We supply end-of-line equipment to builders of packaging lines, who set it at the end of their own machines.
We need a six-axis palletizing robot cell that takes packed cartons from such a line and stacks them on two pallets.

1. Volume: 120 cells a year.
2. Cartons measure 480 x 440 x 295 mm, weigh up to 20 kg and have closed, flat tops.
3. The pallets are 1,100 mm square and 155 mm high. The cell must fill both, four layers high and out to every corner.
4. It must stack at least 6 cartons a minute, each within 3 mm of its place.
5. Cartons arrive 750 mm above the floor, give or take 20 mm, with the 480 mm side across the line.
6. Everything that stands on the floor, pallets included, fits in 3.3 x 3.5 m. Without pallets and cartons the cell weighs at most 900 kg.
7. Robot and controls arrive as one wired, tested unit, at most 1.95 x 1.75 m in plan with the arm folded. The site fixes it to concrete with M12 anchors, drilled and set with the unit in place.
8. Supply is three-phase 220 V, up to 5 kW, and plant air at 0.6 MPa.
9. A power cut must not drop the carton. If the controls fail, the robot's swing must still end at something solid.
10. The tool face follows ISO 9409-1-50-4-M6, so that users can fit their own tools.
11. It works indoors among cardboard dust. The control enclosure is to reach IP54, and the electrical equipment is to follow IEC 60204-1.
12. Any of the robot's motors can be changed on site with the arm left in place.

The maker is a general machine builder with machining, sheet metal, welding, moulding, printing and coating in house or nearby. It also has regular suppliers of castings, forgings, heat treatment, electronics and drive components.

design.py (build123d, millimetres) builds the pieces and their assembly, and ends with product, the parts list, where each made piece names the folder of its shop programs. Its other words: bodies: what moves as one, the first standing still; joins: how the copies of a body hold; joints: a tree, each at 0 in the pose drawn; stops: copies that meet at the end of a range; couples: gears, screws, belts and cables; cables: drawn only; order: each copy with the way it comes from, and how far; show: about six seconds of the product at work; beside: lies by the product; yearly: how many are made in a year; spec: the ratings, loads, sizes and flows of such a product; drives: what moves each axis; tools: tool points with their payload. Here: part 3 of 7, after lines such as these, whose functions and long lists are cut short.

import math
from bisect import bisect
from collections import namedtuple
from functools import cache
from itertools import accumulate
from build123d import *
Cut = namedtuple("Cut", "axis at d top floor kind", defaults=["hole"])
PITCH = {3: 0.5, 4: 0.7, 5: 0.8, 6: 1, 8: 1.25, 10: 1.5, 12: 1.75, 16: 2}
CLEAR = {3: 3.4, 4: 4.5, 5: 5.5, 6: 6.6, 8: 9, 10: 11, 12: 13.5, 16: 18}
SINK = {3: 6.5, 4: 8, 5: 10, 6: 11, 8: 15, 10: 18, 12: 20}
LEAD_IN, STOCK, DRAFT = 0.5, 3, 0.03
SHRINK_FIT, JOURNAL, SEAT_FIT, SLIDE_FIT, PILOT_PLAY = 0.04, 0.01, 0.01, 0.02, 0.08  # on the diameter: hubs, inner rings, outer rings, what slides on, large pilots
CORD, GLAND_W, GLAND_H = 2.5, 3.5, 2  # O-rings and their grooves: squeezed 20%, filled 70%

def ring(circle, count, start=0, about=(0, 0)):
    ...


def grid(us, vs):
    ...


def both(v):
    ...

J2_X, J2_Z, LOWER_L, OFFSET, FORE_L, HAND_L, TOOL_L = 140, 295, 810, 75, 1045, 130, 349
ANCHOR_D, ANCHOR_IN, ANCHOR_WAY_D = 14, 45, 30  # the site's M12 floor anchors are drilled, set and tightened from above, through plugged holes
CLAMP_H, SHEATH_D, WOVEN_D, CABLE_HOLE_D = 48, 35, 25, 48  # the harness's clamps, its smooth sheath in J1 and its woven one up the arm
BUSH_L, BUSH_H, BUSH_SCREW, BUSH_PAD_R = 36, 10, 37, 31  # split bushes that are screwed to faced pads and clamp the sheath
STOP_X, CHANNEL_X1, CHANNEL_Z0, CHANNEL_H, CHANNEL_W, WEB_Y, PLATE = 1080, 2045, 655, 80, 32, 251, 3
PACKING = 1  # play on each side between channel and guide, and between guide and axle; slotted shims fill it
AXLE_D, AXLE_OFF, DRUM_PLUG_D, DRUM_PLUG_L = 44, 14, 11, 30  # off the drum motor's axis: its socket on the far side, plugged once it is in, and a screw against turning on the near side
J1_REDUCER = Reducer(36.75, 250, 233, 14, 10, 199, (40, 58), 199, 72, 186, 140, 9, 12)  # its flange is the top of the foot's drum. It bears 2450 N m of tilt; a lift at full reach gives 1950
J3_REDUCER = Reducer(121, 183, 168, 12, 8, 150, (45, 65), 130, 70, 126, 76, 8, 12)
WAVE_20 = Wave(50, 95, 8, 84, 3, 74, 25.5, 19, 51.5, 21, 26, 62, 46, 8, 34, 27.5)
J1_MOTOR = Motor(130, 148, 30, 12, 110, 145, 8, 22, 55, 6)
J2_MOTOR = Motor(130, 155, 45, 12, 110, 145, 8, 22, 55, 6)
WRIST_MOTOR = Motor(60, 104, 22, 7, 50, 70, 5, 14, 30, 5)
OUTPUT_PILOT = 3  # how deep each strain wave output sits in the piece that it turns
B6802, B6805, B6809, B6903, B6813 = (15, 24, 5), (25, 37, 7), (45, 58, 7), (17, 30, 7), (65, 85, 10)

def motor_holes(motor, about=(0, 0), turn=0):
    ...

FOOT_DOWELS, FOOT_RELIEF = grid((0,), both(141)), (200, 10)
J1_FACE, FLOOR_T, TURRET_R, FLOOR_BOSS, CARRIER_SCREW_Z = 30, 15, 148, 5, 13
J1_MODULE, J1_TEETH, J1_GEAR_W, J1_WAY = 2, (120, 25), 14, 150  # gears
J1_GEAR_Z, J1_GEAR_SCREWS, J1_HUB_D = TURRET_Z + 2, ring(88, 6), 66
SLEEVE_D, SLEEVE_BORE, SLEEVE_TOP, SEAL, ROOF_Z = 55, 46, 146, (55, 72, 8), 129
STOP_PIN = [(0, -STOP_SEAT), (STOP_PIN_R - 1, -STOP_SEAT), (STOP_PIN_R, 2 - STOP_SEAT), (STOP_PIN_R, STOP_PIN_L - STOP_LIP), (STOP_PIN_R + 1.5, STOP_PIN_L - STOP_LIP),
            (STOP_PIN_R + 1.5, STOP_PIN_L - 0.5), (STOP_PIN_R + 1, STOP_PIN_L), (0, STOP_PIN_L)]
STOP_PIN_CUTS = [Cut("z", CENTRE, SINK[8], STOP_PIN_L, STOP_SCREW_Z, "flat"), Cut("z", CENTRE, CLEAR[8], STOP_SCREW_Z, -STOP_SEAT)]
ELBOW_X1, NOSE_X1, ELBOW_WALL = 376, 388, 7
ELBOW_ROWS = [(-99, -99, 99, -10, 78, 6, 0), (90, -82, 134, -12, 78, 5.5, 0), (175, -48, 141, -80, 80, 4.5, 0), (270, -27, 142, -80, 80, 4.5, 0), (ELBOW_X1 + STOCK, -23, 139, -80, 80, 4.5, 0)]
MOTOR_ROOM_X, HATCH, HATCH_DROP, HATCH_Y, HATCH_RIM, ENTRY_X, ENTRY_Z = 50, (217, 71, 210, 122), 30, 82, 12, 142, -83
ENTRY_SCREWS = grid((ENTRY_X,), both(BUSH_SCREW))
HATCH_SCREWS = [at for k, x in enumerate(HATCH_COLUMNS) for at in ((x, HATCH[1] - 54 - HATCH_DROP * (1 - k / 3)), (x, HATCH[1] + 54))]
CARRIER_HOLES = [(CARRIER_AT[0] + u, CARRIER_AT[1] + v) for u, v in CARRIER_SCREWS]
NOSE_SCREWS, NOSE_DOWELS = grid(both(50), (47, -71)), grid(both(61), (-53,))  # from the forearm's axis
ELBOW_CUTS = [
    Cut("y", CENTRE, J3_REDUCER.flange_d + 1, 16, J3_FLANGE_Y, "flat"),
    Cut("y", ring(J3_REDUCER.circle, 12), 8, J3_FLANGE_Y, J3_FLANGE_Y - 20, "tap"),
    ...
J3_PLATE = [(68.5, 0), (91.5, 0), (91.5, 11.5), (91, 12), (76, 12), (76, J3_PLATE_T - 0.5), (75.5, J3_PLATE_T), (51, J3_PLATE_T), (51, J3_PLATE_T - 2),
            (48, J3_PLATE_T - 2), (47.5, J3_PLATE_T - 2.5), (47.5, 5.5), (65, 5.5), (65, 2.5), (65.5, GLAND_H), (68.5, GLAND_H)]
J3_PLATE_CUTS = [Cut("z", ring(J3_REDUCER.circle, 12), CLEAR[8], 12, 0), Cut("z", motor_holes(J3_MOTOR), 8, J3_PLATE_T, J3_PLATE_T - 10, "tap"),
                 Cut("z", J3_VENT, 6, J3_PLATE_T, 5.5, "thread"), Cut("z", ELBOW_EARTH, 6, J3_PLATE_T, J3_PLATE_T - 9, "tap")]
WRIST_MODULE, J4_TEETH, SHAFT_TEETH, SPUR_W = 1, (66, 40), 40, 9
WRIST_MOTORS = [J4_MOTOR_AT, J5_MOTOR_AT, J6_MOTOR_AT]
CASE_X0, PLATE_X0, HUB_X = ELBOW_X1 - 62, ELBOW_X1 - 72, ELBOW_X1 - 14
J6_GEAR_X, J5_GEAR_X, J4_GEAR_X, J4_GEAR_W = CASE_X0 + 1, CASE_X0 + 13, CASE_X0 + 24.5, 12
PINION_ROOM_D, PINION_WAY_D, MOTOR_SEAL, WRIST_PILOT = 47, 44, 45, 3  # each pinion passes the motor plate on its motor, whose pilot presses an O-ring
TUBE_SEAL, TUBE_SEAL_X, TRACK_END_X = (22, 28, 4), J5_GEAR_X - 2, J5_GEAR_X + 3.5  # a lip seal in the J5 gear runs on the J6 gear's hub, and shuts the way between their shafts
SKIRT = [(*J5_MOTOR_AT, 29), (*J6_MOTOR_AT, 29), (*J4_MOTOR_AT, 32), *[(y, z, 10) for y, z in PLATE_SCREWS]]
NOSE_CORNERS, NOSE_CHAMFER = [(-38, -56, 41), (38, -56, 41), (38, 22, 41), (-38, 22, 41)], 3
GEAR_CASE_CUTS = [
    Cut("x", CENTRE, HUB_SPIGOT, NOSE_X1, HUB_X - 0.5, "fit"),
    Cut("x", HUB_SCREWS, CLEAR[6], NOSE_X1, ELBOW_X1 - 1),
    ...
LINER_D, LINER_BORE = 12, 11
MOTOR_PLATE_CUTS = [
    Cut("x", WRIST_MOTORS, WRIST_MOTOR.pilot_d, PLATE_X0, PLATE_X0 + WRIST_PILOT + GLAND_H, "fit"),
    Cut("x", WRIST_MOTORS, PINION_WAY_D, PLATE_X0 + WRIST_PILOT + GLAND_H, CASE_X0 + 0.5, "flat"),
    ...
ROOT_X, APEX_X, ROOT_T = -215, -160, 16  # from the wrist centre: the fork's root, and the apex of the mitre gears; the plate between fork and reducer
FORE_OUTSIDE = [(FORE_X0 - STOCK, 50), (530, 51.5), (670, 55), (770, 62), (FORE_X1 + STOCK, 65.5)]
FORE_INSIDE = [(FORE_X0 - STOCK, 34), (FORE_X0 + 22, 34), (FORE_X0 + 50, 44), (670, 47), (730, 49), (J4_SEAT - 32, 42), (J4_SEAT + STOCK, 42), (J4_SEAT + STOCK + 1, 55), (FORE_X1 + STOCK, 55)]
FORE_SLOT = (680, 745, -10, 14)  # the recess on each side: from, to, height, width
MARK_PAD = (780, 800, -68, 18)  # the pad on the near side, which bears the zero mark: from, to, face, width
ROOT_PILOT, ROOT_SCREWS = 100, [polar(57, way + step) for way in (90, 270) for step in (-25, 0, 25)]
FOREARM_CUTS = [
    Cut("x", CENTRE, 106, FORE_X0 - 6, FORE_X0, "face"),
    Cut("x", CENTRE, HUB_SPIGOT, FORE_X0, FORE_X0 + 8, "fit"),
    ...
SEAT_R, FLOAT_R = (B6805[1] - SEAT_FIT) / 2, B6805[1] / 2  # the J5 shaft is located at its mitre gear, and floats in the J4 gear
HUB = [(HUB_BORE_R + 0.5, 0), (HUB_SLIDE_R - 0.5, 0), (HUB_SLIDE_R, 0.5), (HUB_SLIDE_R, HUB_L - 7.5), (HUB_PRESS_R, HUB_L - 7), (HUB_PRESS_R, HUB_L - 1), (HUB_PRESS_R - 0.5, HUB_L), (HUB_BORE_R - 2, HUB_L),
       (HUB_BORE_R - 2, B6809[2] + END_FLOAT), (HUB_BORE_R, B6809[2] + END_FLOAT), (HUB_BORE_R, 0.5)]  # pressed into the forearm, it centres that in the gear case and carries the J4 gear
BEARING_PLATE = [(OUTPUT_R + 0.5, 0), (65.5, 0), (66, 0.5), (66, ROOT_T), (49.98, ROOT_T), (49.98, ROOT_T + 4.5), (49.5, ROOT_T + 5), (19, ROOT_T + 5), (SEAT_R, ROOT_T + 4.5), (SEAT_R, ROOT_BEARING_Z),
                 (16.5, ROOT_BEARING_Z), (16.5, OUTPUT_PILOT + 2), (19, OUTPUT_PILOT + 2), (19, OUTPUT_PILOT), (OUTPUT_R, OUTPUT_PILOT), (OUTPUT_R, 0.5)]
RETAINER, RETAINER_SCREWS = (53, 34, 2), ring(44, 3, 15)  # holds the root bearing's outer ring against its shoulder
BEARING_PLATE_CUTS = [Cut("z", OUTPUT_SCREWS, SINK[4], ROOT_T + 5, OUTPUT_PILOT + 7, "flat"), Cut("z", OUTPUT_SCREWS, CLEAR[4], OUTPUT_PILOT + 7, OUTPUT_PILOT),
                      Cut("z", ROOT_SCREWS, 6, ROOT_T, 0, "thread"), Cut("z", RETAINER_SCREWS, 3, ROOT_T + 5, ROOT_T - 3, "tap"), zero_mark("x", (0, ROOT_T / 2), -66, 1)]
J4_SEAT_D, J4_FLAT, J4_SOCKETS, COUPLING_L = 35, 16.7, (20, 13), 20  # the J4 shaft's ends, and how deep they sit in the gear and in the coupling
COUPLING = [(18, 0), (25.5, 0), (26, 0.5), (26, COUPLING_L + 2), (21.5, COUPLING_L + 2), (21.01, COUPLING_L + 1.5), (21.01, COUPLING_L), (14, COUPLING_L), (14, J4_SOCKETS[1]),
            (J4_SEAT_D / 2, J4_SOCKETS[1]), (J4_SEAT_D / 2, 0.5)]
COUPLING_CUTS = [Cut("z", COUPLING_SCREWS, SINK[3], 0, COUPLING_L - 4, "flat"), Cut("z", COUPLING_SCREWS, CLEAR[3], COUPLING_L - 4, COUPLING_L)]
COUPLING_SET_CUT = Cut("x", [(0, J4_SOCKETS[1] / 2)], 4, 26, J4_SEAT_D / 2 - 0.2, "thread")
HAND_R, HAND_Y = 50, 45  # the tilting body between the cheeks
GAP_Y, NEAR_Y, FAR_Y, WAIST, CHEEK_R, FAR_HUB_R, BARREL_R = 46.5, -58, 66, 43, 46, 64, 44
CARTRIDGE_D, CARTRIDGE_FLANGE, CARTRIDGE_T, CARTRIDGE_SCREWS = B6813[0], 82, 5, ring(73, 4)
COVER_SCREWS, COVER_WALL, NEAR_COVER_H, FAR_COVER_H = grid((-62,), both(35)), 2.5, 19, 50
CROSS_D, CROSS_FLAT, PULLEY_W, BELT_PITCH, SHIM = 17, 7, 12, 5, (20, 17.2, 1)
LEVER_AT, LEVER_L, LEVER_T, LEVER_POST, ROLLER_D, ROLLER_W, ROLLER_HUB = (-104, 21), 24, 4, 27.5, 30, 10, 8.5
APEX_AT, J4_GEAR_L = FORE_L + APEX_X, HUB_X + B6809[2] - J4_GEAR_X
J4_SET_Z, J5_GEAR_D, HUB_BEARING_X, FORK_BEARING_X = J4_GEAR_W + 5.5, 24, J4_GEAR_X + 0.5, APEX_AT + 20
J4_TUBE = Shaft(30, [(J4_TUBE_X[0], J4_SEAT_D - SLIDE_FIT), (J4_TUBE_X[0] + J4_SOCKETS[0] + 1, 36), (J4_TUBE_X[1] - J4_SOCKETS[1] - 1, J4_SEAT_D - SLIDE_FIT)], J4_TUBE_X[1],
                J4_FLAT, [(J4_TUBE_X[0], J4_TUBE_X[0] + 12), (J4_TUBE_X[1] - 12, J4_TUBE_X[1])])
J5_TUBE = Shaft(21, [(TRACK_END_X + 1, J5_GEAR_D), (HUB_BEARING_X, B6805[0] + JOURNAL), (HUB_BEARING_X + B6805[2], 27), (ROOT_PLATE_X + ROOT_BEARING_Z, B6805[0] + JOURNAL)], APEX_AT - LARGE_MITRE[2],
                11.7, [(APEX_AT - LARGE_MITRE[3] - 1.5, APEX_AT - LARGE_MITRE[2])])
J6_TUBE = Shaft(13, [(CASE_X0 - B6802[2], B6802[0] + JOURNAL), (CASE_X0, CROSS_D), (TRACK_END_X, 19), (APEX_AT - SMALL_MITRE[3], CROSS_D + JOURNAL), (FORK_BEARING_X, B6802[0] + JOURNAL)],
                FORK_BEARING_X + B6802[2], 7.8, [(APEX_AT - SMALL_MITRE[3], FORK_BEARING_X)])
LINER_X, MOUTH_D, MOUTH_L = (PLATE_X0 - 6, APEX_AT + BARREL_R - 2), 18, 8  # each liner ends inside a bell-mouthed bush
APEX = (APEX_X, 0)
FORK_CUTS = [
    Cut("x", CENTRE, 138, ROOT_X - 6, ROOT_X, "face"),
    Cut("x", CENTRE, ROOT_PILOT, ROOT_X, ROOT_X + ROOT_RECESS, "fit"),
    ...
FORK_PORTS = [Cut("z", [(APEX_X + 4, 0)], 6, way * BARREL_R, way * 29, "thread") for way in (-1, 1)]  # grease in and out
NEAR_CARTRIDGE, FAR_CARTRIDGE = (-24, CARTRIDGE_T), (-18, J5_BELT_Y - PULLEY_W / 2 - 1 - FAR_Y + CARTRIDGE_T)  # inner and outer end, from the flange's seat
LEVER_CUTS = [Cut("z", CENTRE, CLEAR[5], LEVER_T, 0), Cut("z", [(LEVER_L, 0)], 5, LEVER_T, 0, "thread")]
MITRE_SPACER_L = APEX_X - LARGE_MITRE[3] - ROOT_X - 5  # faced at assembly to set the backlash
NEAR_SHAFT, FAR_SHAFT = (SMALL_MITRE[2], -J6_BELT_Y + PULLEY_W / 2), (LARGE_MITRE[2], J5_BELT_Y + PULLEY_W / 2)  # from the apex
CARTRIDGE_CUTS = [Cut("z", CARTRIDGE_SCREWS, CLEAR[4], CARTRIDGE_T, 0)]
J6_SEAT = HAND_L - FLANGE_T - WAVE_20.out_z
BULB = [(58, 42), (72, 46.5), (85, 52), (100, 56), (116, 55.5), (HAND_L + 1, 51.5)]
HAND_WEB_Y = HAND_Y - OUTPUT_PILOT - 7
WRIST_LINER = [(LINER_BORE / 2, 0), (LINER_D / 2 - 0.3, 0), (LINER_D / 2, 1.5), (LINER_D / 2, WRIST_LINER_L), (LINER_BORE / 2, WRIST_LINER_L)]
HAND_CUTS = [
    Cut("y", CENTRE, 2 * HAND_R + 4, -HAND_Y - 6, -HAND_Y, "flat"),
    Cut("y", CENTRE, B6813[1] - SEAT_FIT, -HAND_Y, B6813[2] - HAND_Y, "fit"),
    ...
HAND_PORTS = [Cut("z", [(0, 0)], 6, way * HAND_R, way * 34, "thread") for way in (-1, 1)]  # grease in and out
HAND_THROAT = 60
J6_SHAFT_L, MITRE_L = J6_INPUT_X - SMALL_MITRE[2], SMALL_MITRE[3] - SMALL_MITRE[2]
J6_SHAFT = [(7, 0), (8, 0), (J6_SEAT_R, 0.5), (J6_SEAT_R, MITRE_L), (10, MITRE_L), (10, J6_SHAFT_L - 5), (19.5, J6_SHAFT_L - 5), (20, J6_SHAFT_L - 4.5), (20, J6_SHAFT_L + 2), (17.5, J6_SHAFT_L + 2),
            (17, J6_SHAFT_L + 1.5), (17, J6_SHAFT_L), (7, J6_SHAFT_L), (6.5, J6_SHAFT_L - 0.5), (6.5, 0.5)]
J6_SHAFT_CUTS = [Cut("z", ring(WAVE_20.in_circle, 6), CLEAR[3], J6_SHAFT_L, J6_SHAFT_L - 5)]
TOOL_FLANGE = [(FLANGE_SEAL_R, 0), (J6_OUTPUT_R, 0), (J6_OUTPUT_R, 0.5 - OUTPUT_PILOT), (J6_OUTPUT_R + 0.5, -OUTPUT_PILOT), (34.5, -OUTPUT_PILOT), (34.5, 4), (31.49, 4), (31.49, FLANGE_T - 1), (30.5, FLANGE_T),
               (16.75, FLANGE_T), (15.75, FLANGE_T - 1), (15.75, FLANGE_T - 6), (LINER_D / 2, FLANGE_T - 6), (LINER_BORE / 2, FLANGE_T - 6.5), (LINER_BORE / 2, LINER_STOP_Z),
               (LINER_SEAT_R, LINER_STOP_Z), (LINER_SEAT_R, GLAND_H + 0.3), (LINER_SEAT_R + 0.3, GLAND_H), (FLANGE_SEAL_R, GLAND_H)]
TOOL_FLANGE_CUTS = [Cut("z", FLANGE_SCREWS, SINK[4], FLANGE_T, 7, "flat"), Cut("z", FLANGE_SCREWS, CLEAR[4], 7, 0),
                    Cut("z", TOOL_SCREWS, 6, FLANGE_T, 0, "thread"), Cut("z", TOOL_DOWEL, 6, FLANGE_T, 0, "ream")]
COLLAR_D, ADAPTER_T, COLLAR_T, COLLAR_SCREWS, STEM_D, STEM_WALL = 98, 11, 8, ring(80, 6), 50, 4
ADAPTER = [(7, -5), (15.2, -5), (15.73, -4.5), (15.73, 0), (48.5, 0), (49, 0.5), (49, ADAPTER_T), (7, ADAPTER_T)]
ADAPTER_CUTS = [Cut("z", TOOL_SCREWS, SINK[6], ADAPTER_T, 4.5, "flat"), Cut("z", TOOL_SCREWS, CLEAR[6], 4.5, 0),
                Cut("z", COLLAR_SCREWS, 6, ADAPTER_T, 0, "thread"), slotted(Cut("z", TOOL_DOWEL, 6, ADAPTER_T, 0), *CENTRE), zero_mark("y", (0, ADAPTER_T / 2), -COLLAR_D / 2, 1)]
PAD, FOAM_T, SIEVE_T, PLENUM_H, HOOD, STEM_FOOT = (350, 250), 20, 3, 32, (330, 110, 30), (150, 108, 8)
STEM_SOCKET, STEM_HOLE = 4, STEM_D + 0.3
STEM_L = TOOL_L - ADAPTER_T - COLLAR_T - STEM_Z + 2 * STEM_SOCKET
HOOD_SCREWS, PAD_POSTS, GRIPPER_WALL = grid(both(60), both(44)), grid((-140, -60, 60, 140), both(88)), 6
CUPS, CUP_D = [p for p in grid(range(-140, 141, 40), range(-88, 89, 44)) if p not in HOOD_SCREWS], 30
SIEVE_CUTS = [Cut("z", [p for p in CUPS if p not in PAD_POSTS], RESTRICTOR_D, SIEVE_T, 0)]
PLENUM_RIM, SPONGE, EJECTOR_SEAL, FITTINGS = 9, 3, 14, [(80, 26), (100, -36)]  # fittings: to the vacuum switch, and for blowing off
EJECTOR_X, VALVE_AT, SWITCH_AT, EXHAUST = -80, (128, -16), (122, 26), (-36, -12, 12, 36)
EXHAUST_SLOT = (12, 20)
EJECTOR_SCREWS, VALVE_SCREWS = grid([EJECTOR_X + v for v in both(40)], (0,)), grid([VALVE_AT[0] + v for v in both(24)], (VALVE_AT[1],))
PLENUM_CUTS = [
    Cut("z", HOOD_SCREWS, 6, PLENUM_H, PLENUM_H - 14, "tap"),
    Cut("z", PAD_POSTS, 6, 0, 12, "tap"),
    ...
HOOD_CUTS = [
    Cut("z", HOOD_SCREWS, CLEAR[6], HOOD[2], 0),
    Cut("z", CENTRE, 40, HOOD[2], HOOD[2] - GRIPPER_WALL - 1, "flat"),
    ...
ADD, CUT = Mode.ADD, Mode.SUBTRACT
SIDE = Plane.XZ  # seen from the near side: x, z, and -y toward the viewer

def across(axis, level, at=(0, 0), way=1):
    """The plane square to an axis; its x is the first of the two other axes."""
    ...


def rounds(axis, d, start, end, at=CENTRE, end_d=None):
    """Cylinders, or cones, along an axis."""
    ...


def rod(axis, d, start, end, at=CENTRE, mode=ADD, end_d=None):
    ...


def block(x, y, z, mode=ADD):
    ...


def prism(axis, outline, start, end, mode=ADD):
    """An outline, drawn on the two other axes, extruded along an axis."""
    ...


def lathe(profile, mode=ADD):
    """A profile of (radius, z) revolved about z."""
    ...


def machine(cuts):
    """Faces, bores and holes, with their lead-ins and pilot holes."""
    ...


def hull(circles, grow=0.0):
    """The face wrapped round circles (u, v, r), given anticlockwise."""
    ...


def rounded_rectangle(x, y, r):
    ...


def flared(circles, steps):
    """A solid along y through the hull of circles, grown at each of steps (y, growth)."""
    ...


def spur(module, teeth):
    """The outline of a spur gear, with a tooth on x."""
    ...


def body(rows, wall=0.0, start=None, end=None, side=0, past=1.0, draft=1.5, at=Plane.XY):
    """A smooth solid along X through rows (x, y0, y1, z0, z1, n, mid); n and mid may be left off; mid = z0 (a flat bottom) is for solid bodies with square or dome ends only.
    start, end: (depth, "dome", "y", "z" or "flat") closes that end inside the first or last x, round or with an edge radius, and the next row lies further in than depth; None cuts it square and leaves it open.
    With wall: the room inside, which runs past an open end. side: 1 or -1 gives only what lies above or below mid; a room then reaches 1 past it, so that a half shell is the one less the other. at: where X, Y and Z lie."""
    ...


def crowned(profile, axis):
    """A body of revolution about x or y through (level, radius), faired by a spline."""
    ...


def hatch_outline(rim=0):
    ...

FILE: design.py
@cache
def elbow_outside():
    with BuildPart() as casting:
        add(body(ELBOW_ROWS, start=(-ELBOW_ROWS[0][0], "z"), at=SIDE))
        add(flared(hatch_outline(), [(2, 2), (HATCH_Y + STOCK, 0)]))
        prism("z", hull([(*ENTRY_SCREWS[0], 9), (ENTRY_X, 0, BUSH_PAD_R), (*ENTRY_SCREWS[1], 9), (ENTRY_X, 0, BUSH_PAD_R)]), ENTRY_Z - STOCK, -25)
        add(Solid.make_loft([Wire.make_circle(r, across("y", y)) for y, r in ((-90, 72.5), (0, 69.5), (30, 70.5))], ruled=True), mode=CUT)
    return casting.part


@cache
def elbow_room():
    """The wrist motors' room, less the bosses at its mouth, with the hatch and the cable entry."""
    with BuildPart() as room:
        add(body(ELBOW_ROWS, ELBOW_WALL, start=(-ELBOW_ROWS[0][0], "z"), past=25, at=SIDE))
        prism("y", hull([(0, 0, J3_REDUCER.flange_d / 2 + ELBOW_WALL), (MOTOR_ROOM_X - 60, 110, 60), (-60, 0, 100)]), -90, 90, CUT)
        for y, z in NOSE_SCREWS + NOSE_DOWELS:
            out = Vector(y, z + 17).normalized() * 26
            prism("x", hull([(y, z + OFFSET, 7.5), (y + out.X, z + OFFSET + out.Y, 9)]), ELBOW_X1 - 26, ELBOW_X1 + STOCK, CUT)
        add(flared(hatch_outline(HATCH_RIM), [(5, 0), (HATCH_Y + 28, -2)]))
        rod("z", CABLE_HOLE_D, ENTRY_Z - 30, 0, [(ENTRY_X, 0)])
    return room.part


@cache
def make_elbow_housing():
    with BuildPart() as housing:
        add(elbow_outside())
        add(elbow_room(), mode=CUT)
        machine(ELBOW_CUTS)
    return housing.part


@cache
def make_elbow_hatch():
    with BuildPart() as cover:
        prism("z", hull(hatch_outline()), 0, PLATE)
        rod("z", CLEAR[4], 0, PLATE, HATCH_SCREWS + CARRIER_HOLES, CUT)
    return cover.part


@cache
def nose_outline():
    return hull(NOSE_CORNERS)


def wrapped(circles):
    """Circles in anticlockwise order."""
    return sorted(circles, key=lambda c: math.atan2(c[1] + 10, c[0]))


@cache
def make_gear_case():
    with BuildPart() as case:
        prism("x", nose_outline(), ELBOW_X1, NOSE_X1)
        chamfer(case.edges().group_by(Axis.X)[-1], NOSE_CHAMFER)
        prism("x", hull(wrapped(SKIRT)), CASE_X0, ELBOW_X1)
        machine(GEAR_CASE_CUTS)
    return case.part


@cache
def motor_plate_outline():
    with BuildSketch() as outline:
        add(hull(wrapped(SKIRT), -0.5))
        for at in WRIST_MOTORS:
            with Locations(at):
                RectangleRounded(WRIST_MOTOR.side, WRIST_MOTOR.side, 6)
    return outline.sketch


@cache
def make_motor_plate():
    with BuildPart() as plate:
        prism("x", motor_plate_outline(), PLATE_X0, CASE_X0)
        machine(MOTOR_PLATE_CUTS)
    return plate.part


@cache
def forearm_outside():
    x0, x1, z, width = FORE_SLOT
    with BuildPart() as casting:
        add(crowned(FORE_OUTSIDE, "x"))
        for way in (-1, 1):
            add(flared([(x0, z, width / 2), (x1, z, width / 2)], [(way * 53, -1.5), (way * 68, 1)]), mode=CUT)
        add(flared([(x, 0, MARK_PAD[3] / 2) for x in MARK_PAD[:2]], [(MARK_PAD[2] + 10, 2), (MARK_PAD[2], 0)]))
    return casting.part


@cache
def forearm_room():
    rim = [(FORE_INSIDE[0][0] - 40, FORE_INSIDE[0][1]), *FORE_INSIDE[1:-1], (FORE_INSIDE[-1][0] + 40, FORE_INSIDE[-1][1])]
    return Solid.revolve(Face(Wire.make_polygon([(rim[0][0], 0), *rim, (rim[-1][0], 0)])), 360, Axis.X)


@cache
def make_forearm():
    with BuildPart() as forearm:
        add(forearm_outside())
        add(forearm_room(), mode=CUT)
        machine(FOREARM_CUTS)
    return forearm.part


def cheek_outline(hub_r):
    with BuildSketch() as outline:
        Circle(hub_r)
        with Locations(APEX):
            Circle(CHEEK_R)
            Rectangle(-APEX_X, 2 * WAIST, align=(Align.MIN, Align.CENTER))
        fillet([v for v in outline.vertices() if abs(abs(v.Y) - WAIST) < 0.01], 25)
    return outline.sketch


FORK_FACES = [(NEAR_Y, -1), (FAR_Y, 1)]  # the cheeks are faced as far back as FORK_FACED
FORK_FACED = ROOT_X + 5


@cache
def fork_outside():
    with BuildPart() as casting:
        prism("y", cheek_outline(CHEEK_R), NEAR_Y - 2 * STOCK, 0)
        prism("y", cheek_outline(FAR_HUB_R), 0, FAR_Y + 2 * STOCK)
        with BuildSketch(Plane.YZ.offset(ROOT_X)):  # draft on the cheeks
            Polygon(*[(y + way * (STOCK + 1.5 - 0.02 * abs(z)), way * z) for y, way in FORK_FACES for z in (-70, 0, 70)], align=None)
        extrude(amount=300, mode=Mode.INTERSECT)
        with BuildSketch(Plane.YZ.offset(APEX_X)):  # the gap, with its draft
            Polygon(*[(way * (GAP_Y + DRAFT * abs(z)), way * z) for way in (-1, 1) for z in (-70, 0, 70)], align=None)
        extrude(amount=250, mode=CUT)
        block((APEX_X - 60, APEX_X), both(GAP_Y - 6), both(70), CUT)
        rod("y", 2 * BARREL_R, NEAR_Y + 4, FAR_Y - 4, [APEX])
        add(crowned([(ROOT_X - STOCK, 66), (ROOT_X + 14, 65), (ROOT_X + 34, 56), (APEX_X - 2, 42)], "x"))
        for y, z in ROOT_SCREWS:  # notches for the screws' heads
            prism("x", hull([(y, z, 6.5), (y, z + math.copysign(25, z), 7.5)]), ROOT_X + 13.5, APEX_X - 15, CUT)
    return casting.part

@cache
def make_wrist_fork():
    with BuildPart() as fork:
        add(fork_outside())
        for y, way in FORK_FACES:
            block((FORK_FACED, 80), (y, y + way * 12), both(80), CUT)
        machine(FORK_CUTS + FORK_PORTS)
    return fork.part


def cover_posts(height, corner):
    add([post & cover_shell(height, 1, corner) for post in rounds("z", 12, 0, height, COVER_SCREWS)])
    rod("z", CLEAR[4], 0, 4, COVER_SCREWS, CUT)
    rod("z", SINK[4], 4, height + 1, COVER_SCREWS, CUT)


def cover_shell(height, wall, corner):
    with BuildPart() as shell:
        prism("z", hull([(*APEX, WAIST - wall), (0, 0, WAIST - wall)]), 0, height - wall)
        fillet(shell.edges().group_by(Axis.Z)[-1], corner - wall)
    return shell.part


@cache
def make_near_cover():
    with BuildPart() as cover:
        add(cover_shell(NEAR_COVER_H, 0, 12.5))
        add(cover_shell(NEAR_COVER_H, COVER_WALL, 12.5), mode=CUT)
        cover_posts(NEAR_COVER_H, 12.5)
    return cover.part


@cache
def make_far_cover():
    with BuildPart() as cover:
        for wall, mode in ((0, ADD), (COVER_WALL, CUT)):
            add(cover_shell(FAR_COVER_H, wall, 7), mode=mode)
            lathe([(0, 0), (61 - wall, 0), (61 - wall, 7 - wall / 2), (50 - wall, 20 - wall / 2), (49 - wall, 31 - wall / 2), (38, 38 - wall), (0, 38 - wall)], mode)
        cover_posts(FAR_COVER_H, 7)
    return cover.part


@cache
def hand_outside():
    with BuildPart() as casting:
        rod("y", 2 * HAND_R, -HAND_Y - STOCK, HAND_Y + STOCK)
        add(crowned(BULB, "x"))
        rod("x", 2 * BULB[0][1], 0, BULB[0][0])
    return casting.part


@cache
def hand_room():
    with BuildPart() as room:
        rod("y", 64, -HAND_Y - 30, HAND_WEB_Y - STOCK)
        rod("x", HAND_THROAT, 0, J6_SEAT)
        rod("x", WAVE_20.body_d - 6, J6_SEAT - 24, HAND_L + 30)
        rod("x", WAVE_20.flange_d - 6, J6_SEAT + STOCK, HAND_L + 30)
    return room.part


@cache
def make_tilting_body():
    with BuildPart() as hand:
        add(hand_outside())
        add(hand_room(), mode=CUT)
        machine(HAND_CUTS + HAND_PORTS)
    return hand.part


# ======== Turned pieces and gears, along z
def turned(profile, cuts=()):
    with BuildPart() as piece:
        lathe(profile)
        machine(cuts)
    return piece.part


def sleeve(outside, bore, length):
    return [(bore / 2, 0), (outside / 2 - 0.3, 0), (outside / 2, 0.3), (outside / 2, length - 0.3), (outside / 2 - 0.3, length), (bore / 2, length)]


def cartridge(ends):
    """Carries a cross shaft on two 6903 bearings; its flange seats on z = 0."""
    (z0, z1), nose, seat, wide = ends, CARTRIDGE_D / 2 - 0.015, (B6903[1] - SEAT_FIT) / 2, B6903[2]
    neck = [(20, CARTRIDGE_T), (20, z1)] if z1 > CARTRIDGE_T else []
    return [(seat + 0.5, z0), (nose - 1, z0), (nose, z0 + 1), (nose, 0), (CARTRIDGE_FLANGE / 2, 0), (CARTRIDGE_FLANGE / 2, CARTRIDGE_T), *neck,
            (seat + 0.5, z1), (seat, z1 - 0.5), (seat, z1 - wide), (13, z1 - wide), (13, z0 + wide), (seat, z0 + wide), (seat, z0 + 0.5)]


def blank(module, teeth, width, bore, hub_d=0, length=0):
    """A gear's turned blank, teeth from z = 0."""
    tip, r, end = module * (teeth + 2) / 2, bore / 2, max(width, length)
    hub = [(hub_d / 2, width), (hub_d / 2, end - 0.5), (hub_d / 2 - 0.5, end)] if length else []
    return [(r + 0.5, 0), (tip, 0), (tip, width), *hub, (r + 0.5, end), (r, end - 0.5), (r, 0.5)]


Gear = namedtuple("Gear", "module teeth width profile cuts key", defaults=[(), None])  # key: the motor that it is keyed to, and the set screw's height
SLEEVE_L = SLEEVE_TOP - FOOT_RELIEF[1]
SLEEVE_SEAT_L, SLEEVE_SEAT_R, SLEEVE_R, SLEEVE_IN = J1_FACE - FOOT_RELIEF[1], SLEEVE_D / 2 + SHRINK_FIT, SLEEVE_D / 2, SLEEVE_BORE / 2
SLEEVE = [(SLEEVE_IN + 2, 0), (SLEEVE_SEAT_R - 0.5, 0), (SLEEVE_SEAT_R, 1.5), (SLEEVE_SEAT_R, SLEEVE_SEAT_L), (SLEEVE_R + 3.5, SLEEVE_SEAT_L), (SLEEVE_R + 3.5, SLEEVE_SEAT_L + 4), (SLEEVE_R, SLEEVE_SEAT_L + 4),
          (SLEEVE_R, SLEEVE_L - 5), (SLEEVE_R - 2, SLEEVE_L), (SLEEVE_IN + 0.5, SLEEVE_L), (SLEEVE_IN, SLEEVE_L - 0.5), (SLEEVE_IN, 4)]  # pressed in from above, to its collar; the cone leads the seal on, as ISO 6194 asks
MITRE_SPACER = sleeve(B6805[0] + 3.5, B6805[0] + 0.2, MITRE_SPACER_L)
CENTRE_GEAR = Gear(J1_MODULE, J1_TEETH[0], J1_GEAR_W, [(J1_HUB_D / 2 + 0.5, 0), (122, 0), (122, J1_GEAR_W), (108, J1_GEAR_W), (108, 7), (J1_HUB_D / 2, 7), (J1_HUB_D / 2, 0.5)],
                   [Cut("z", J1_GEAR_SCREWS, CLEAR[6], 7, 0)])
J1_PINION = Gear(J1_MODULE, J1_TEETH[1], J1_GEAR_W + 2, blank(J1_MODULE, J1_TEETH[1], J1_GEAR_W + 2, J1_MOTOR.shaft_d, 42, 48), key=(J1_MOTOR, 34))
J4_JOURNAL_R, J4_SOCKET_Z, J4_TIP_R = (B6809[0] + JOURNAL) / 2, J4_GEAR_L - J4_SOCKETS[0], WRIST_MODULE * (J4_TEETH[0] + 2) / 2
J4_GEAR = Gear(WRIST_MODULE, J4_TEETH[0], J4_GEAR_W,  # it holds the J5 shaft's bearing, and runs in the hub's
               [(FLOAT_R + 0.5, 0), (J4_TIP_R, 0), (J4_TIP_R, J4_GEAR_W), (24, J4_GEAR_W), (24, HUB_X - J4_GEAR_X), (J4_JOURNAL_R, HUB_X - J4_GEAR_X), (J4_JOURNAL_R, J4_GEAR_L - 0.5), (J4_JOURNAL_R - 0.5, J4_GEAR_L),
                (J4_SEAT_D / 2 + 0.5, J4_GEAR_L), (J4_SEAT_D / 2, J4_GEAR_L - 0.5), (J4_SEAT_D / 2, J4_SOCKET_Z), (15.5, J4_SOCKET_Z), (15.5, J4_SOCKET_Z - 1.5), (FLOAT_R, J4_SOCKET_Z - 1.5), (FLOAT_R, 0.5)],
               [Cut("x", [(0, J4_SET_Z)], 4, 24, J4_SEAT_D / 2 - 0.2, "thread")])
J4_PINION = Gear(WRIST_MODULE, J4_TEETH[1], J4_GEAR_W, blank(WRIST_MODULE, J4_TEETH[1], J4_GEAR_W, WRIST_MOTOR.shaft_d, 30, 34.5), key=(WRIST_MOTOR, 26))
SPUR_TIP_R, J5_BORE_R, J6_BORE_R, TRACK_R = WRIST_MODULE * (SHAFT_TEETH + 2) / 2, (J5_GEAR_D - SHRINK_FIT) / 2, (CROSS_D - SHRINK_FIT) / 2, TUBE_SEAL[0] / 2
SEAL_SEAT_R, SEAL_MOUTH_Z, J5_GEAR_L, J6_GEAR_L = TUBE_SEAL[1] / 2, TUBE_SEAL_X - J5_GEAR_X, HUB_BEARING_X - J5_GEAR_X, TRACK_END_X - J6_GEAR_X
SEAL_FLOOR_Z = SEAL_MOUTH_Z + TUBE_SEAL[2]
J5_GEAR = Gear(WRIST_MODULE, SHAFT_TEETH, SPUR_W,  # its hub stops on the bearing's inner ring
               [(SEAL_SEAT_R + 0.5, SEAL_MOUTH_Z), (17, SEAL_MOUTH_Z), (17, 0), (SPUR_TIP_R, 0), (SPUR_TIP_R, SPUR_W), (14, SPUR_W), (14, J5_GEAR_L), (J5_BORE_R + 0.5, J5_GEAR_L),
                (J5_BORE_R, J5_GEAR_L - 0.5), (J5_BORE_R, SEAL_FLOOR_Z), (SEAL_SEAT_R, SEAL_FLOOR_Z), (SEAL_SEAT_R, SEAL_MOUTH_Z + 0.5)])
J6_GEAR = Gear(WRIST_MODULE, SHAFT_TEETH, SPUR_W,  # its hub is the seal's track, with the cone that ISO 6194 asks
               [(J6_BORE_R + 0.5, 0), (SPUR_TIP_R, 0), (SPUR_TIP_R, SPUR_W), (TRACK_R + 0.5, SPUR_W), (TRACK_R, SPUR_W + 0.5), (TRACK_R, J6_GEAR_L - 2.5), (TRACK_R - 1, J6_GEAR_L),
                (J6_BORE_R + 0.5, J6_GEAR_L), (J6_BORE_R, J6_GEAR_L - 0.5), (J6_BORE_R, 0.5)])
WRIST_PINION = Gear(WRIST_MODULE, SHAFT_TEETH, SPUR_W, blank(WRIST_MODULE, SHAFT_TEETH, SPUR_W, WRIST_MOTOR.shaft_d, 30, 20), key=(WRIST_MOTOR, 14))


def key_top(motor):
    return motor.shaft_d / 2 + motor.key / 2 - 0.5


def gear(data):
    rim = data.module * (data.teeth / 2 - 1.25) - 1
    with BuildPart() as wheel:
        prism("z", Face(spur(data.module, data.teeth), [Wire.make_circle(rim)]), 0, data.width)
        lathe([(min(r, rim), z) for r, z in data.profile])
        machine(data.cuts)
        if data.key:
            motor, height = data.key
            block((0, key_top(motor) + 0.3), both(motor.key / 2), (0, 60), CUT)
            rod("x", 4, 0, 30, [(0, height)], CUT)  # set screw on the key
    return wheel.part


def cross_shaft(ends):
    """From the mitre gear's face outward; each end has a flat."""
    length = ends[1] - ends[0]
    with BuildPart() as shaft:
        lathe(sleeve(CROSS_D + JOURNAL, 0, length))
        for z in cross_flats(ends):
            block((CROSS_FLAT, CROSS_D), both(CROSS_D), z, CUT)
    return shaft.part


def cross_flats(ends):
    return (0, MITRE_L + 0.5), (ends[1] - ends[0] - PULLEY_W - 0.5, ends[1] - ends[0])


def shaft_profile(data):
    """From the shaft's rear end, with a lead-in at each end."""
    (start, _), bore = data.steps[0], data.bore / 2
    ends = [x for x, _ in data.steps[1:]] + [data.end]
    (first, _), *middle, (last, length) = [(d / 2, z - start) for (x, d), end in zip(data.steps, ends) for z in (x, end)]
    return [(bore, 0), (first - 0.4, 0), (first, 0.8), *middle, (last, length - 0.8), (last - 0.4, length), (bore, length)]


def shaft_flats(data):
    return [[x - data.steps[0][0] for x in ends] for ends in data.flats]


def wrist_shaft(data):
    with BuildPart() as shaft:
        lathe(shaft_profile(data))
        for z in shaft_flats(data):
            block((data.flat, 20), both(20), z, CUT)
    return shaft.part


def pipe(outside, bore, length):
    with BuildPart() as piece:
        with BuildSketch():
            Circle(outside / 2)
            Circle(bore / 2, mode=CUT)
        extrude(amount=length)
    return piece.part


@cache
def make_cable_sleeve():
    return turned(SLEEVE)


@cache
def make_stop_pin():
    return turned(STOP_PIN, STOP_PIN_CUTS)


@cache
def make_j3_motor_plate():
    return turned(J3_PLATE, J3_PLATE_CUTS)


@cache
def make_forearm_hub():
    return turned(HUB)


@cache
def make_j4_coupling():
    return turned(COUPLING, [*COUPLING_CUTS, COUPLING_SET_CUT])


@cache
def make_bearing_plate():
    return turned(BEARING_PLATE, BEARING_PLATE_CUTS)


@cache
def make_bearing_retainer():
    with BuildPart() as retainer:
        add(pipe(*RETAINER))
        rod("z", CLEAR[3], 0, RETAINER[2], RETAINER_SCREWS, CUT)
    return retainer.part


@cache
def make_mitre_spacer():
    return turned(MITRE_SPACER)


@cache
def make_tension_lever():
    with BuildPart() as lever:
        prism("z", hull([(0, 0, 6), (LEVER_L, 0, 5.5)]), 0, LEVER_T)
        machine(LEVER_CUTS)
    return lever.part


@cache
def make_near_cartridge():
    return turned(cartridge(NEAR_CARTRIDGE), CARTRIDGE_CUTS)


@cache
def make_far_cartridge():
    return turned(cartridge(FAR_CARTRIDGE), CARTRIDGE_CUTS)


@cache
def make_j6_input_shaft():
    with BuildPart() as shaft:
        lathe(J6_SHAFT)
        block((J6_TUBE.flat, CROSS_D), both(CROSS_D), (0, MITRE_L), CUT)
        machine(J6_SHAFT_CUTS)
    return shaft.part


@cache
def make_tool_flange():
    return turned(TOOL_FLANGE, TOOL_FLANGE_CUTS)


@cache
def make_tool_adapter():
    return turned(ADAPTER, ADAPTER_CUTS)


@cache
def make_centre_gear():
    return gear(CENTRE_GEAR)


@cache
def make_j1_pinion():
    return gear(J1_PINION)


@cache
def make_j4_gear():
    return gear(J4_GEAR)


@cache
def make_j4_pinion():
    return gear(J4_PINION)


@cache
def make_j5_gear():
    return gear(J5_GEAR)


@cache
def make_j6_gear():
    return gear(J6_GEAR)


@cache
def make_wrist_pinion():
    return gear(WRIST_PINION)


@cache
def make_near_cross_shaft():
    return cross_shaft(NEAR_SHAFT)


@cache
def make_far_cross_shaft():
    return cross_shaft(FAR_SHAFT)


@cache
def make_j4_shaft():
    return wrist_shaft(J4_TUBE)


@cache
def make_j5_shaft():
    return wrist_shaft(J5_TUBE)


@cache
def make_j6_shaft():
    return wrist_shaft(J6_TUBE)


@cache
def make_forearm_liner():
    return pipe(LINER_D, LINER_BORE, LINER_X[1] - LINER_X[0])


@cache
def make_wrist_liner():
    return turned(WRIST_LINER)


@cache
def make_stem():
    return pipe(STEM_D, STEM_D - 2 * STEM_WALL, STEM_L)


# ======== Gripper
@cache
def make_stem_collar():
    with BuildPart() as collar:
        rod("z", COLLAR_D, 0, COLLAR_T)
        rod("z", STEM_HOLE, 0, COLLAR_T, mode=CUT)
        rod("z", CLEAR[6], 0, COLLAR_T, COLLAR_SCREWS, CUT)
    return collar.part


@cache
def make_stem_foot():
    with BuildPart() as plate:
        prism("z", rounded_rectangle(both(STEM_FOOT[0] / 2), both(STEM_FOOT[1] / 2), 6), 0, STEM_FOOT[2])
        rod("z", STEM_HOLE, 0, STEM_FOOT[2], mode=CUT)
        rod("z", CLEAR[6], 0, STEM_FOOT[2], HOOD_SCREWS, CUT)
    return plate.part


@cache
def pad_outline():
    return rounded_rectangle(both(PAD[0] / 2), both(PAD[1] / 2), 4)


@cache
def plenum_room():
    with BuildSketch() as room:
        RectangleRounded(PAD[0] - 2 * PLENUM_RIM, PAD[1] - 2 * PLENUM_RIM, 9)
        with Locations(*HOOD_SCREWS, *PAD_POSTS, *EJECTOR_SCREWS):  # every thread ends blind in a post
            Circle(8, mode=CUT)
    return room.sketch


@cache
def rim_band(width):
    """Round the middle of the plenum's rim."""
    with BuildSketch() as band:
        for grow, mode in ((width, ADD), (-width, CUT)):
            RectangleRounded(PAD[0] - PLENUM_RIM + grow, PAD[1] - PLENUM_RIM + grow, 10 + grow / 2, mode=mode)
    return band.sketch


@cache
def make_plenum():
    with BuildPart() as plenum:
        prism("z", pad_outline(), 0, PLENUM_H)
        prism("z", plenum_room(), 0, PLENUM_H - GRIPPER_WALL, CUT)
        prism("z", rim_band(GLAND_W), 0, GLAND_H, CUT)
        machine(PLENUM_CUTS)
    return plenum.part


@cache
def hood_outline():
    return rounded_rectangle(both(HOOD[0] / 2), both(HOOD[1] / 2), 4)


@cache
def hood_room():
    with BuildSketch() as room:
        RectangleRounded(HOOD[0] - 2 * GRIPPER_WALL, HOOD[1] - 2 * GRIPPER_WALL, 7)
        with Locations(*[(x, y + math.copysign(10, y)) for x, y in HOOD_SCREWS]):
            SlotOverall(36, 16, rotation=90, mode=CUT)
        fillet([v for v in room.vertices() if abs(abs(v.X) - HOOD_SCREWS[-1][0]) < 9 and abs(v.Y) > HOOD_SCREWS[-1][1] + 1], 4.9)
    return room.sketch


@cache
def make_ejector_hood():
    with BuildPart() as hood:
        prism("z", hood_outline(), 0, HOOD[2])
        prism("z", hood_room(), 0, HOOD[2] - GRIPPER_WALL, CUT)
        for y in EXHAUST:
            block((-HOOD[0] / 2, -HOOD[0] / 2 + 16), [y + v for v in both(EXHAUST_SLOT[0] / 2)], (0, EXHAUST_SLOT[1]), CUT)
        machine(HOOD_CUTS)
    return hood.part


@cache
def make_sieve_plate():
    with BuildPart() as plate:
        prism("z", pad_outline(), 0, SIEVE_T)
        machine(SIEVE_CUTS)
        rod("z", CLEAR[6], 0, SIEVE_T, PAD_POSTS, CUT)
    return plate.part


@cache
def make_foam_pad():
    with BuildPart() as pad:
        prism("z", pad_outline(), 0, FOAM_T)
        rod("z", CUP_D, 0, FOAM_T, CUPS, CUT)
    return pad.part


# ======== Bought parts, drawn simply to their sizes
CAP_HEAD = {3: (5.5, 2.5), 4: (7, 3), 5: (8.5, 4), 6: (10, 5), 8: (13, 6), 10: (16, 8), 12: (18, 10), 16: (24, 14)}  # ISO 4762: head, key
BUTTON_HEAD = {4: (7.6, 2.2, 2.5), 5: (9.5, 2.75, 3), 6: (10.5, 3.3, 4), 8: (14, 4.4, 5)}  # ISO 7380: head, height, key


def hexagon(flats, z0, z1, mode=ADD):
    prism("z", Face(Wire.make_polygon([(*p, 0) for p in ring(flats / math.cos(math.pi / 6), 6)])), z0, z1, mode)


@cache
def cap_screw(d, length):
    head, key = CAP_HEAD[d]
    with BuildPart() as screw:
        lathe([(0, -length), (d / 2, -length), (d / 2, 0), (head / 2, 0), (head / 2, d), (0, d)])
        hexagon(key, d / 2, d, CUT)
    return screw.part


@cache
def button_screw(d, length):
    head, height, key = BUTTON_HEAD[d]
    with BuildPart() as screw:
        lathe([(0, -length), (d / 2, -length), (d / 2, 0), (head / 2, 0), (head / 2, 0.15 * height), (0.42 * head, 0.55 * height), (0.62 * key, height), (0, height)])
        hexagon(key, 0.4 * height, height, CUT)
    return screw.part


@cache
def set_screw(d, length):
    with BuildPart() as screw:
        rod("z", d, 0, -length)
        hexagon(d / 2, 0, -0.4 * length, CUT)
    return screw.part


@cache
def nut(d, flats, height):
    with BuildPart() as piece:
        hexagon(flats, 0, height)
        rod("z", d, 0, height, mode=CUT)
    return piece.part


@cache
def dowel(d, length):
    return turned(sleeve(d, 0, length))


@cache
def washer(outside, bore, thick):
    return pipe(outside, bore, thick)


@cache
def o_ring(bore):
    with BuildPart() as piece:
        Torus((bore + CORD) / 2, CORD / 2)
    return piece.part


@cache
def inner_ring(size):
    bore, outside, width = size
    return pipe(bore + 0.32 * (outside - bore), bore, width)


@cache
def outer_ring(size):
    bore, outside, width = size
    return pipe(outside, bore + 0.32 * (outside - bore) + 0.15, width)


@cache
def make_roller_hub():
    return turned([(2.55, 0), (4.5, 0), (4.5, 3), (5.5, 3), (5.5, 6), (4.5, 6), (4.5, ROLLER_HUB), (2.55, ROLLER_HUB)])


@cache
def make_roller_tyre():
    """Stands clear of the lever, and is wider than the belt."""
    low, r = 0.3, ROLLER_D / 2
    return turned([(4.6, low), (r, low), (r, low + ROLLER_W), (6, low + ROLLER_W), (6, ROLLER_HUB - low), (4.6, ROLLER_HUB - low), (4.6, 6.1), (5.6, 6.1), (5.6, 2.9), (4.6, 2.9)])


@cache
def bell_mouth(bore, seat, length, flare, socket=0):
    """Its shank is pressed in below z = 0. socket: the tube that ends inside it."""
    r, shank, inside = bore / 2, (seat + 2 * SHRINK_FIT) / 2, (socket + 0.2) / 2 if socket else bore / 2
    step = [(inside, -1.5), (r, -1.5)] if socket else []
    with BuildPart() as bush:
        with BuildSketch(Plane.XZ):
            with BuildLine():
                Polyline((r + flare, flare), (r + flare + 0.5, flare), (r + flare + 0.5, 0), (shank, 0), (shank, 0.5 - length), (shank - 0.5, -length), (inside, -length), *step, (r, 0))
                RadiusArc((r, 0), (r + flare, flare), flare)
            make_face()
        revolve(axis=Axis.Z)
    return bush.part


@cache
def make_cable_bush():
    """Two halves with a rubber insert. The flange seats on z = 0, and the spigot lines the cast hole."""
    r, bore = CABLE_HOLE_D / 2 - 2, WOVEN_D / 2
    with BuildPart() as bush:
        prism("z", hull([(0, -BUSH_SCREW, 8), (0, 0, 28), (0, BUSH_SCREW, 8), (0, 0, 28)]), 0, BUSH_H)
        lathe([(0, -BUSH_L), (r - 1, -BUSH_L), (r, 2 - BUSH_L), (r, 0), (0, 0)])
        rod("y", 7, 10, 40, grid(both(r + 1), (BUSH_H / 2,)), CUT)  # the screws that draw the halves shut
        lathe([(0, -BUSH_L), (bore + 2, -BUSH_L), (bore, 6 - BUSH_L), (bore, BUSH_H - 6), (bore + 3, BUSH_H), (0, BUSH_H)], CUT)
        rod("z", CLEAR[6], 0, BUSH_H, grid((0,), both(BUSH_SCREW)), CUT)
    return bush.part


@cache
def make_sleeve_bush():
    """The harness's sheath turns in its lip."""
    r, lip = SLEEVE_BORE / 2 - 2, SHEATH_D / 2 - 0.3
    with BuildPart() as bush:
        add(bell_mouth(2 * r, SLEEVE_BORE + 0.8, 12, 4))
        lathe([(r, -8), (r, -5), (lip, -1), (lip, -2)])
    return bush.part


@cache
def make_liner_cap():
    r, socket = LINER_BORE / 2, LINER_D / 2 - SLIDE_FIT
    return turned([(r + 1.5, -2), (8, -2), (8, 5), (socket, 5), (socket, 0), (r, 0), (r, -0.5)])


@cache
def make_deck_plug():
    return turned([(0, -8), (ANCHOR_WAY_D / 2 - 1, -8), (ANCHOR_WAY_D / 2 + 0.3, -6), (ANCHOR_WAY_D / 2 + 0.3, 0), (ANCHOR_WAY_D / 2 + 2, 0), (ANCHOR_WAY_D / 2 + 1, 1), (0, 1)])


@cache
def slotted_shim(outside, slot):
    with BuildPart() as shim:
        rod("z", outside, 0, PACKING)
        prism("z", hull([(0, 0, slot / 2), (0, -outside, slot / 2)]), 0, PACKING, CUT)
    return shim.part


@cache
def make_drum_plug():
    return turned([(0, -9), (4, -9), (4, 0), (DRUM_PLUG_D / 2 - 0.5, 0), (DRUM_PLUG_D / 2 - 0.5, 22), (4, DRUM_PLUG_L), (0, DRUM_PLUG_L)])


@cache
def make_rim_seal():
    with BuildPart() as cord:
        prism("z", rim_band(SPONGE), 0, SPONGE)
    return cord.part


@cache
def lip_seal(size):
    """Its lip looks down."""
    bore, outside, width = size[0] / 2, size[1] / 2, size[2]
    lip, wall = (outside - bore) / 8, min(2, (outside - bore) / 4)
    return turned([(outside, 0), (outside, width), (bore + lip, width), (bore - 0.2 * lip, 0.3 * width), (bore + 1.5 * lip, 0.15 * width), (bore + 2.5 * lip, 0.7 * width), (outside - wall, 0.7 * width), (outside - wall, 0)])


def female(points, d, top, bottom, pitch=None):
    return [{"male": False, "d": d, "pitch": pitch or PITCH[d], "from": [*p, top], "to": [*p, bottom]} for p in points]


def male(d, pitch, top, bottom):
    return [{"male": True, "d": d, "pitch": pitch, "from": [0, 0, top], "to": [0, 0, bottom]}]


CARRIER_THREAD, INPUT_END, SHAFT_THREAD = 18, 12, 16

@cache
def reducer_case(unit):
    inside, (f0, f1), ring_z = unit.carrier_d / 2 + 0.3, unit.flange, (24, unit.length - 22)
    body_r, spigot = (unit.body_d - PILOT_PLAY) / 2, (unit.spigot_d - PILOT_PLAY) / 2
    with BuildPart() as case:
        lathe([(inside, 7), (body_r, 7), (body_r, f0), (unit.flange_d / 2, f0), (unit.flange_d / 2, f1), (spigot, f1), (spigot, unit.length),
               (inside, unit.length), (inside, ring_z[1]), (inside - 8, ring_z[1]), (inside - 8, ring_z[0]), (inside, ring_z[0])])
        rod("z", unit.screw if unit is J1_REDUCER else CLEAR[unit.screw], f0, f1, ring(unit.circle, unit.screws), CUT)
    return case.part


def input_d(unit):
    return 76 if unit is J1_REDUCER else 36


@cache
def reducer_carrier(unit):
    r, bore, ring_z, end = (unit.carrier_d - PILOT_PLAY) / 2, input_d(unit) / 2 + 0.3, (23.7, unit.length - 21.7), unit.length - (9 if unit is J1_REDUCER else 1)
    with BuildPart() as carrier:
        lathe([(bore, 0), (r, 0), (r, ring_z[0]), (r - 8, ring_z[0]), (r - 8, ring_z[1]), (r, ring_z[1]), (r, end), (bore, end)])
        if unit is J1_REDUCER:
            rod("z", 90.2, 29.9, 40.1, mode=CUT)
            rod("z", 108, 0, 3, mode=CUT)
            rod("z", 7, 0, end, ring(100, 3), CUT)  # the grease's ways past the crankshafts
        rod("z", unit.carrier_screw, 0, CARRIER_THREAD, ring(unit.carrier_circle, unit.carrier_screws), CUT)
    return carrier.part


J1_INPUT_TOP = J1_GEAR_Z - J1_FACE


@cache
def make_j1_input_shaft():
    with BuildPart() as shaft:
        lathe([(29, 8), (38, 8), (38, 30), (45, 30), (45, 40), (38, 40), (38, J1_INPUT_TOP - 15), (52, J1_INPUT_TOP - 15), (52, J1_INPUT_TOP), (J1_HUB_D / 2, J1_INPUT_TOP), (J1_HUB_D / 2, J1_INPUT_TOP + 6), (29, J1_INPUT_TOP + 6)])
        rod("z", 6, J1_INPUT_TOP, J1_INPUT_TOP - 12, J1_GEAR_SCREWS, CUT)
    return shaft.part


@cache
def input_gear(unit, motor, seat):
    """The reducer's own input gear, keyed to the motor, whose flange is at z = seat, and drawn on to its shaft's end by a screw."""
    with BuildPart() as shaft:
        rod("z", input_d(unit), INPUT_END, seat - 14)
        rod("z", motor.shaft_d + 0.02, seat, seat - motor.shaft, mode=CUT)
        rod("z", CLEAR[6], INPUT_END, seat, mode=CUT)
        block((0, key_top(motor) + 0.3), both(motor.key / 2), (seat, seat - motor.shaft), CUT)
    return shaft.part


# Hollow strain wave units: the flange's lower face is z = 0, the output looks up.
def wave_low(unit):
    return unit.out_z + 1 - unit.length


@cache
def wave_housing(unit):
    body_r, out_r, shaft_r, top = unit.body_d / 2, unit.out_d / 2 + 0.45, unit.shaft_d / 2 + 0.45, unit.out_z - OUTPUT_PILOT - 1
    with BuildPart() as case:
        lathe([(shaft_r, -unit.depth), (body_r - 0.8, -unit.depth), (body_r, 0.8 - unit.depth), (body_r, 0), (unit.flange_d / 2, 0), (unit.flange_d / 2, unit.flange_t), (body_r, unit.flange_t),
               (body_r, top - 0.8), (body_r - 0.8, top), (out_r, top), (out_r, 2), (shaft_r, 2)])
        rod("z", unit.screw + 0.5, 0, unit.flange_t, ring(unit.circle, 12), CUT)
    return case.part


@cache
def wave_output(unit):
    with BuildPart() as disc:
        rod("z", unit.out_d - SLIDE_FIT, 2.3, unit.out_z)
        rod("z", unit.shaft_d + 0.9, 2.3, unit.out_z, mode=CUT)
        rod("z", 4, unit.out_z, unit.out_z - 6, ring(unit.out_circle, unit.out_screws), CUT)
    return disc.part


@cache
def wave_input(unit):
    low, step = wave_low(unit), -unit.depth - 0.4
    with BuildPart() as shaft:
        lathe([(unit.bore / 2, low), (unit.in_d / 2, low), (unit.in_d / 2, step), (unit.shaft_d / 2, step), (unit.shaft_d / 2, unit.out_z + 1), (unit.bore / 2, unit.out_z + 1)])
        rod("z", 3, low, low + 4.5, ring(unit.in_circle, 6), CUT)
    return shaft.part


# Servomotors: the flange's face is z = 0, the shaft points to -z.
def plug_spots(motor):
    """Where the power and the encoder lead leave the case."""
    if motor is WRIST_MOTOR:
        return [Vector(0, y, motor.body + motor.cap) for y in both(10)]
    heights = (52 if motor is J2_MOTOR else 21, 21)
    return [Vector(motor.side / 2 + h, 30 if motor is J2_MOTOR else -30, motor.body * f) for h, f in zip(heights, (0.48, 0.72))]


@cache
def motor_case(motor):
    half, corner = motor.side / 2, motor.side * 0.21
    with BuildPart() as case:
        with BuildSketch() as flange:
            Rectangle(motor.side, motor.side)
            chamfer(flange.vertices(), motor.side * 0.06)
        extrude(amount=motor.flange_t)
        with BuildSketch(Plane.XY.offset(motor.flange_t)) as stator:
            Rectangle(motor.side - 1, motor.side - 1)
            chamfer(stator.vertices(), corner * 0.6)
        extrude(amount=motor.body - motor.flange_t)
        chamfer(case.edges().group_by(Axis.Z)[-1], motor.side * 0.06)
        rod("z", motor.side * 0.72, motor.body, motor.body + motor.cap)  # encoder
        rod("z", CAP_HEAD[motor.screw][0] + 4, motor.flange_t, motor.body, motor_holes(motor), CUT)
        for turn in range(45, 360, 90):
            add(Solid.make_box(30, CAP_HEAD[motor.screw][0] + 4, motor.body, Plane((motor.circle / 2, -CAP_HEAD[motor.screw][0] / 2 - 2, motor.flange_t))).rotate(Axis.Z, turn), mode=CUT)
        for z in (0.55, 0.8):  # joints of the brake's housing
            prism("z", Face(Wire.make_circle(motor.side), [rounded_rectangle(both(half - 1.5), both(half - 1.5), 2).outer_wire()]), motor.body * z, motor.body * z + 1, CUT)
        rod("z", motor.pilot_d - PILOT_PLAY * (motor.pilot_d > 100), 0, -WRIST_PILOT if motor is WRIST_MOTOR else -5)
        rod("z", CLEAR[motor.screw], 0, motor.flange_t, motor_holes(motor), CUT)
        if motor is not WRIST_MOTOR:
            plugs = plug_spots(motor)
            block((half - 1, half + 8), both(18), (plugs[0].Z - 16, plugs[1].Z + 16))
            for p in plugs:  # keyed, right-angle
                rod("x", 26, half + 8, p.X + 12, [(0, p.Z)])
            rod("y", 18, 0, plugs[0].Y, [(p.X, p.Z) for p in plugs])
        rod("z", motor.shaft_d + 0.2, -6, motor.body, mode=CUT)
        rod("z", motor.side * 0.5 + 1, motor.flange_t + 5, motor.body * 0.55, mode=CUT)
    return case.part
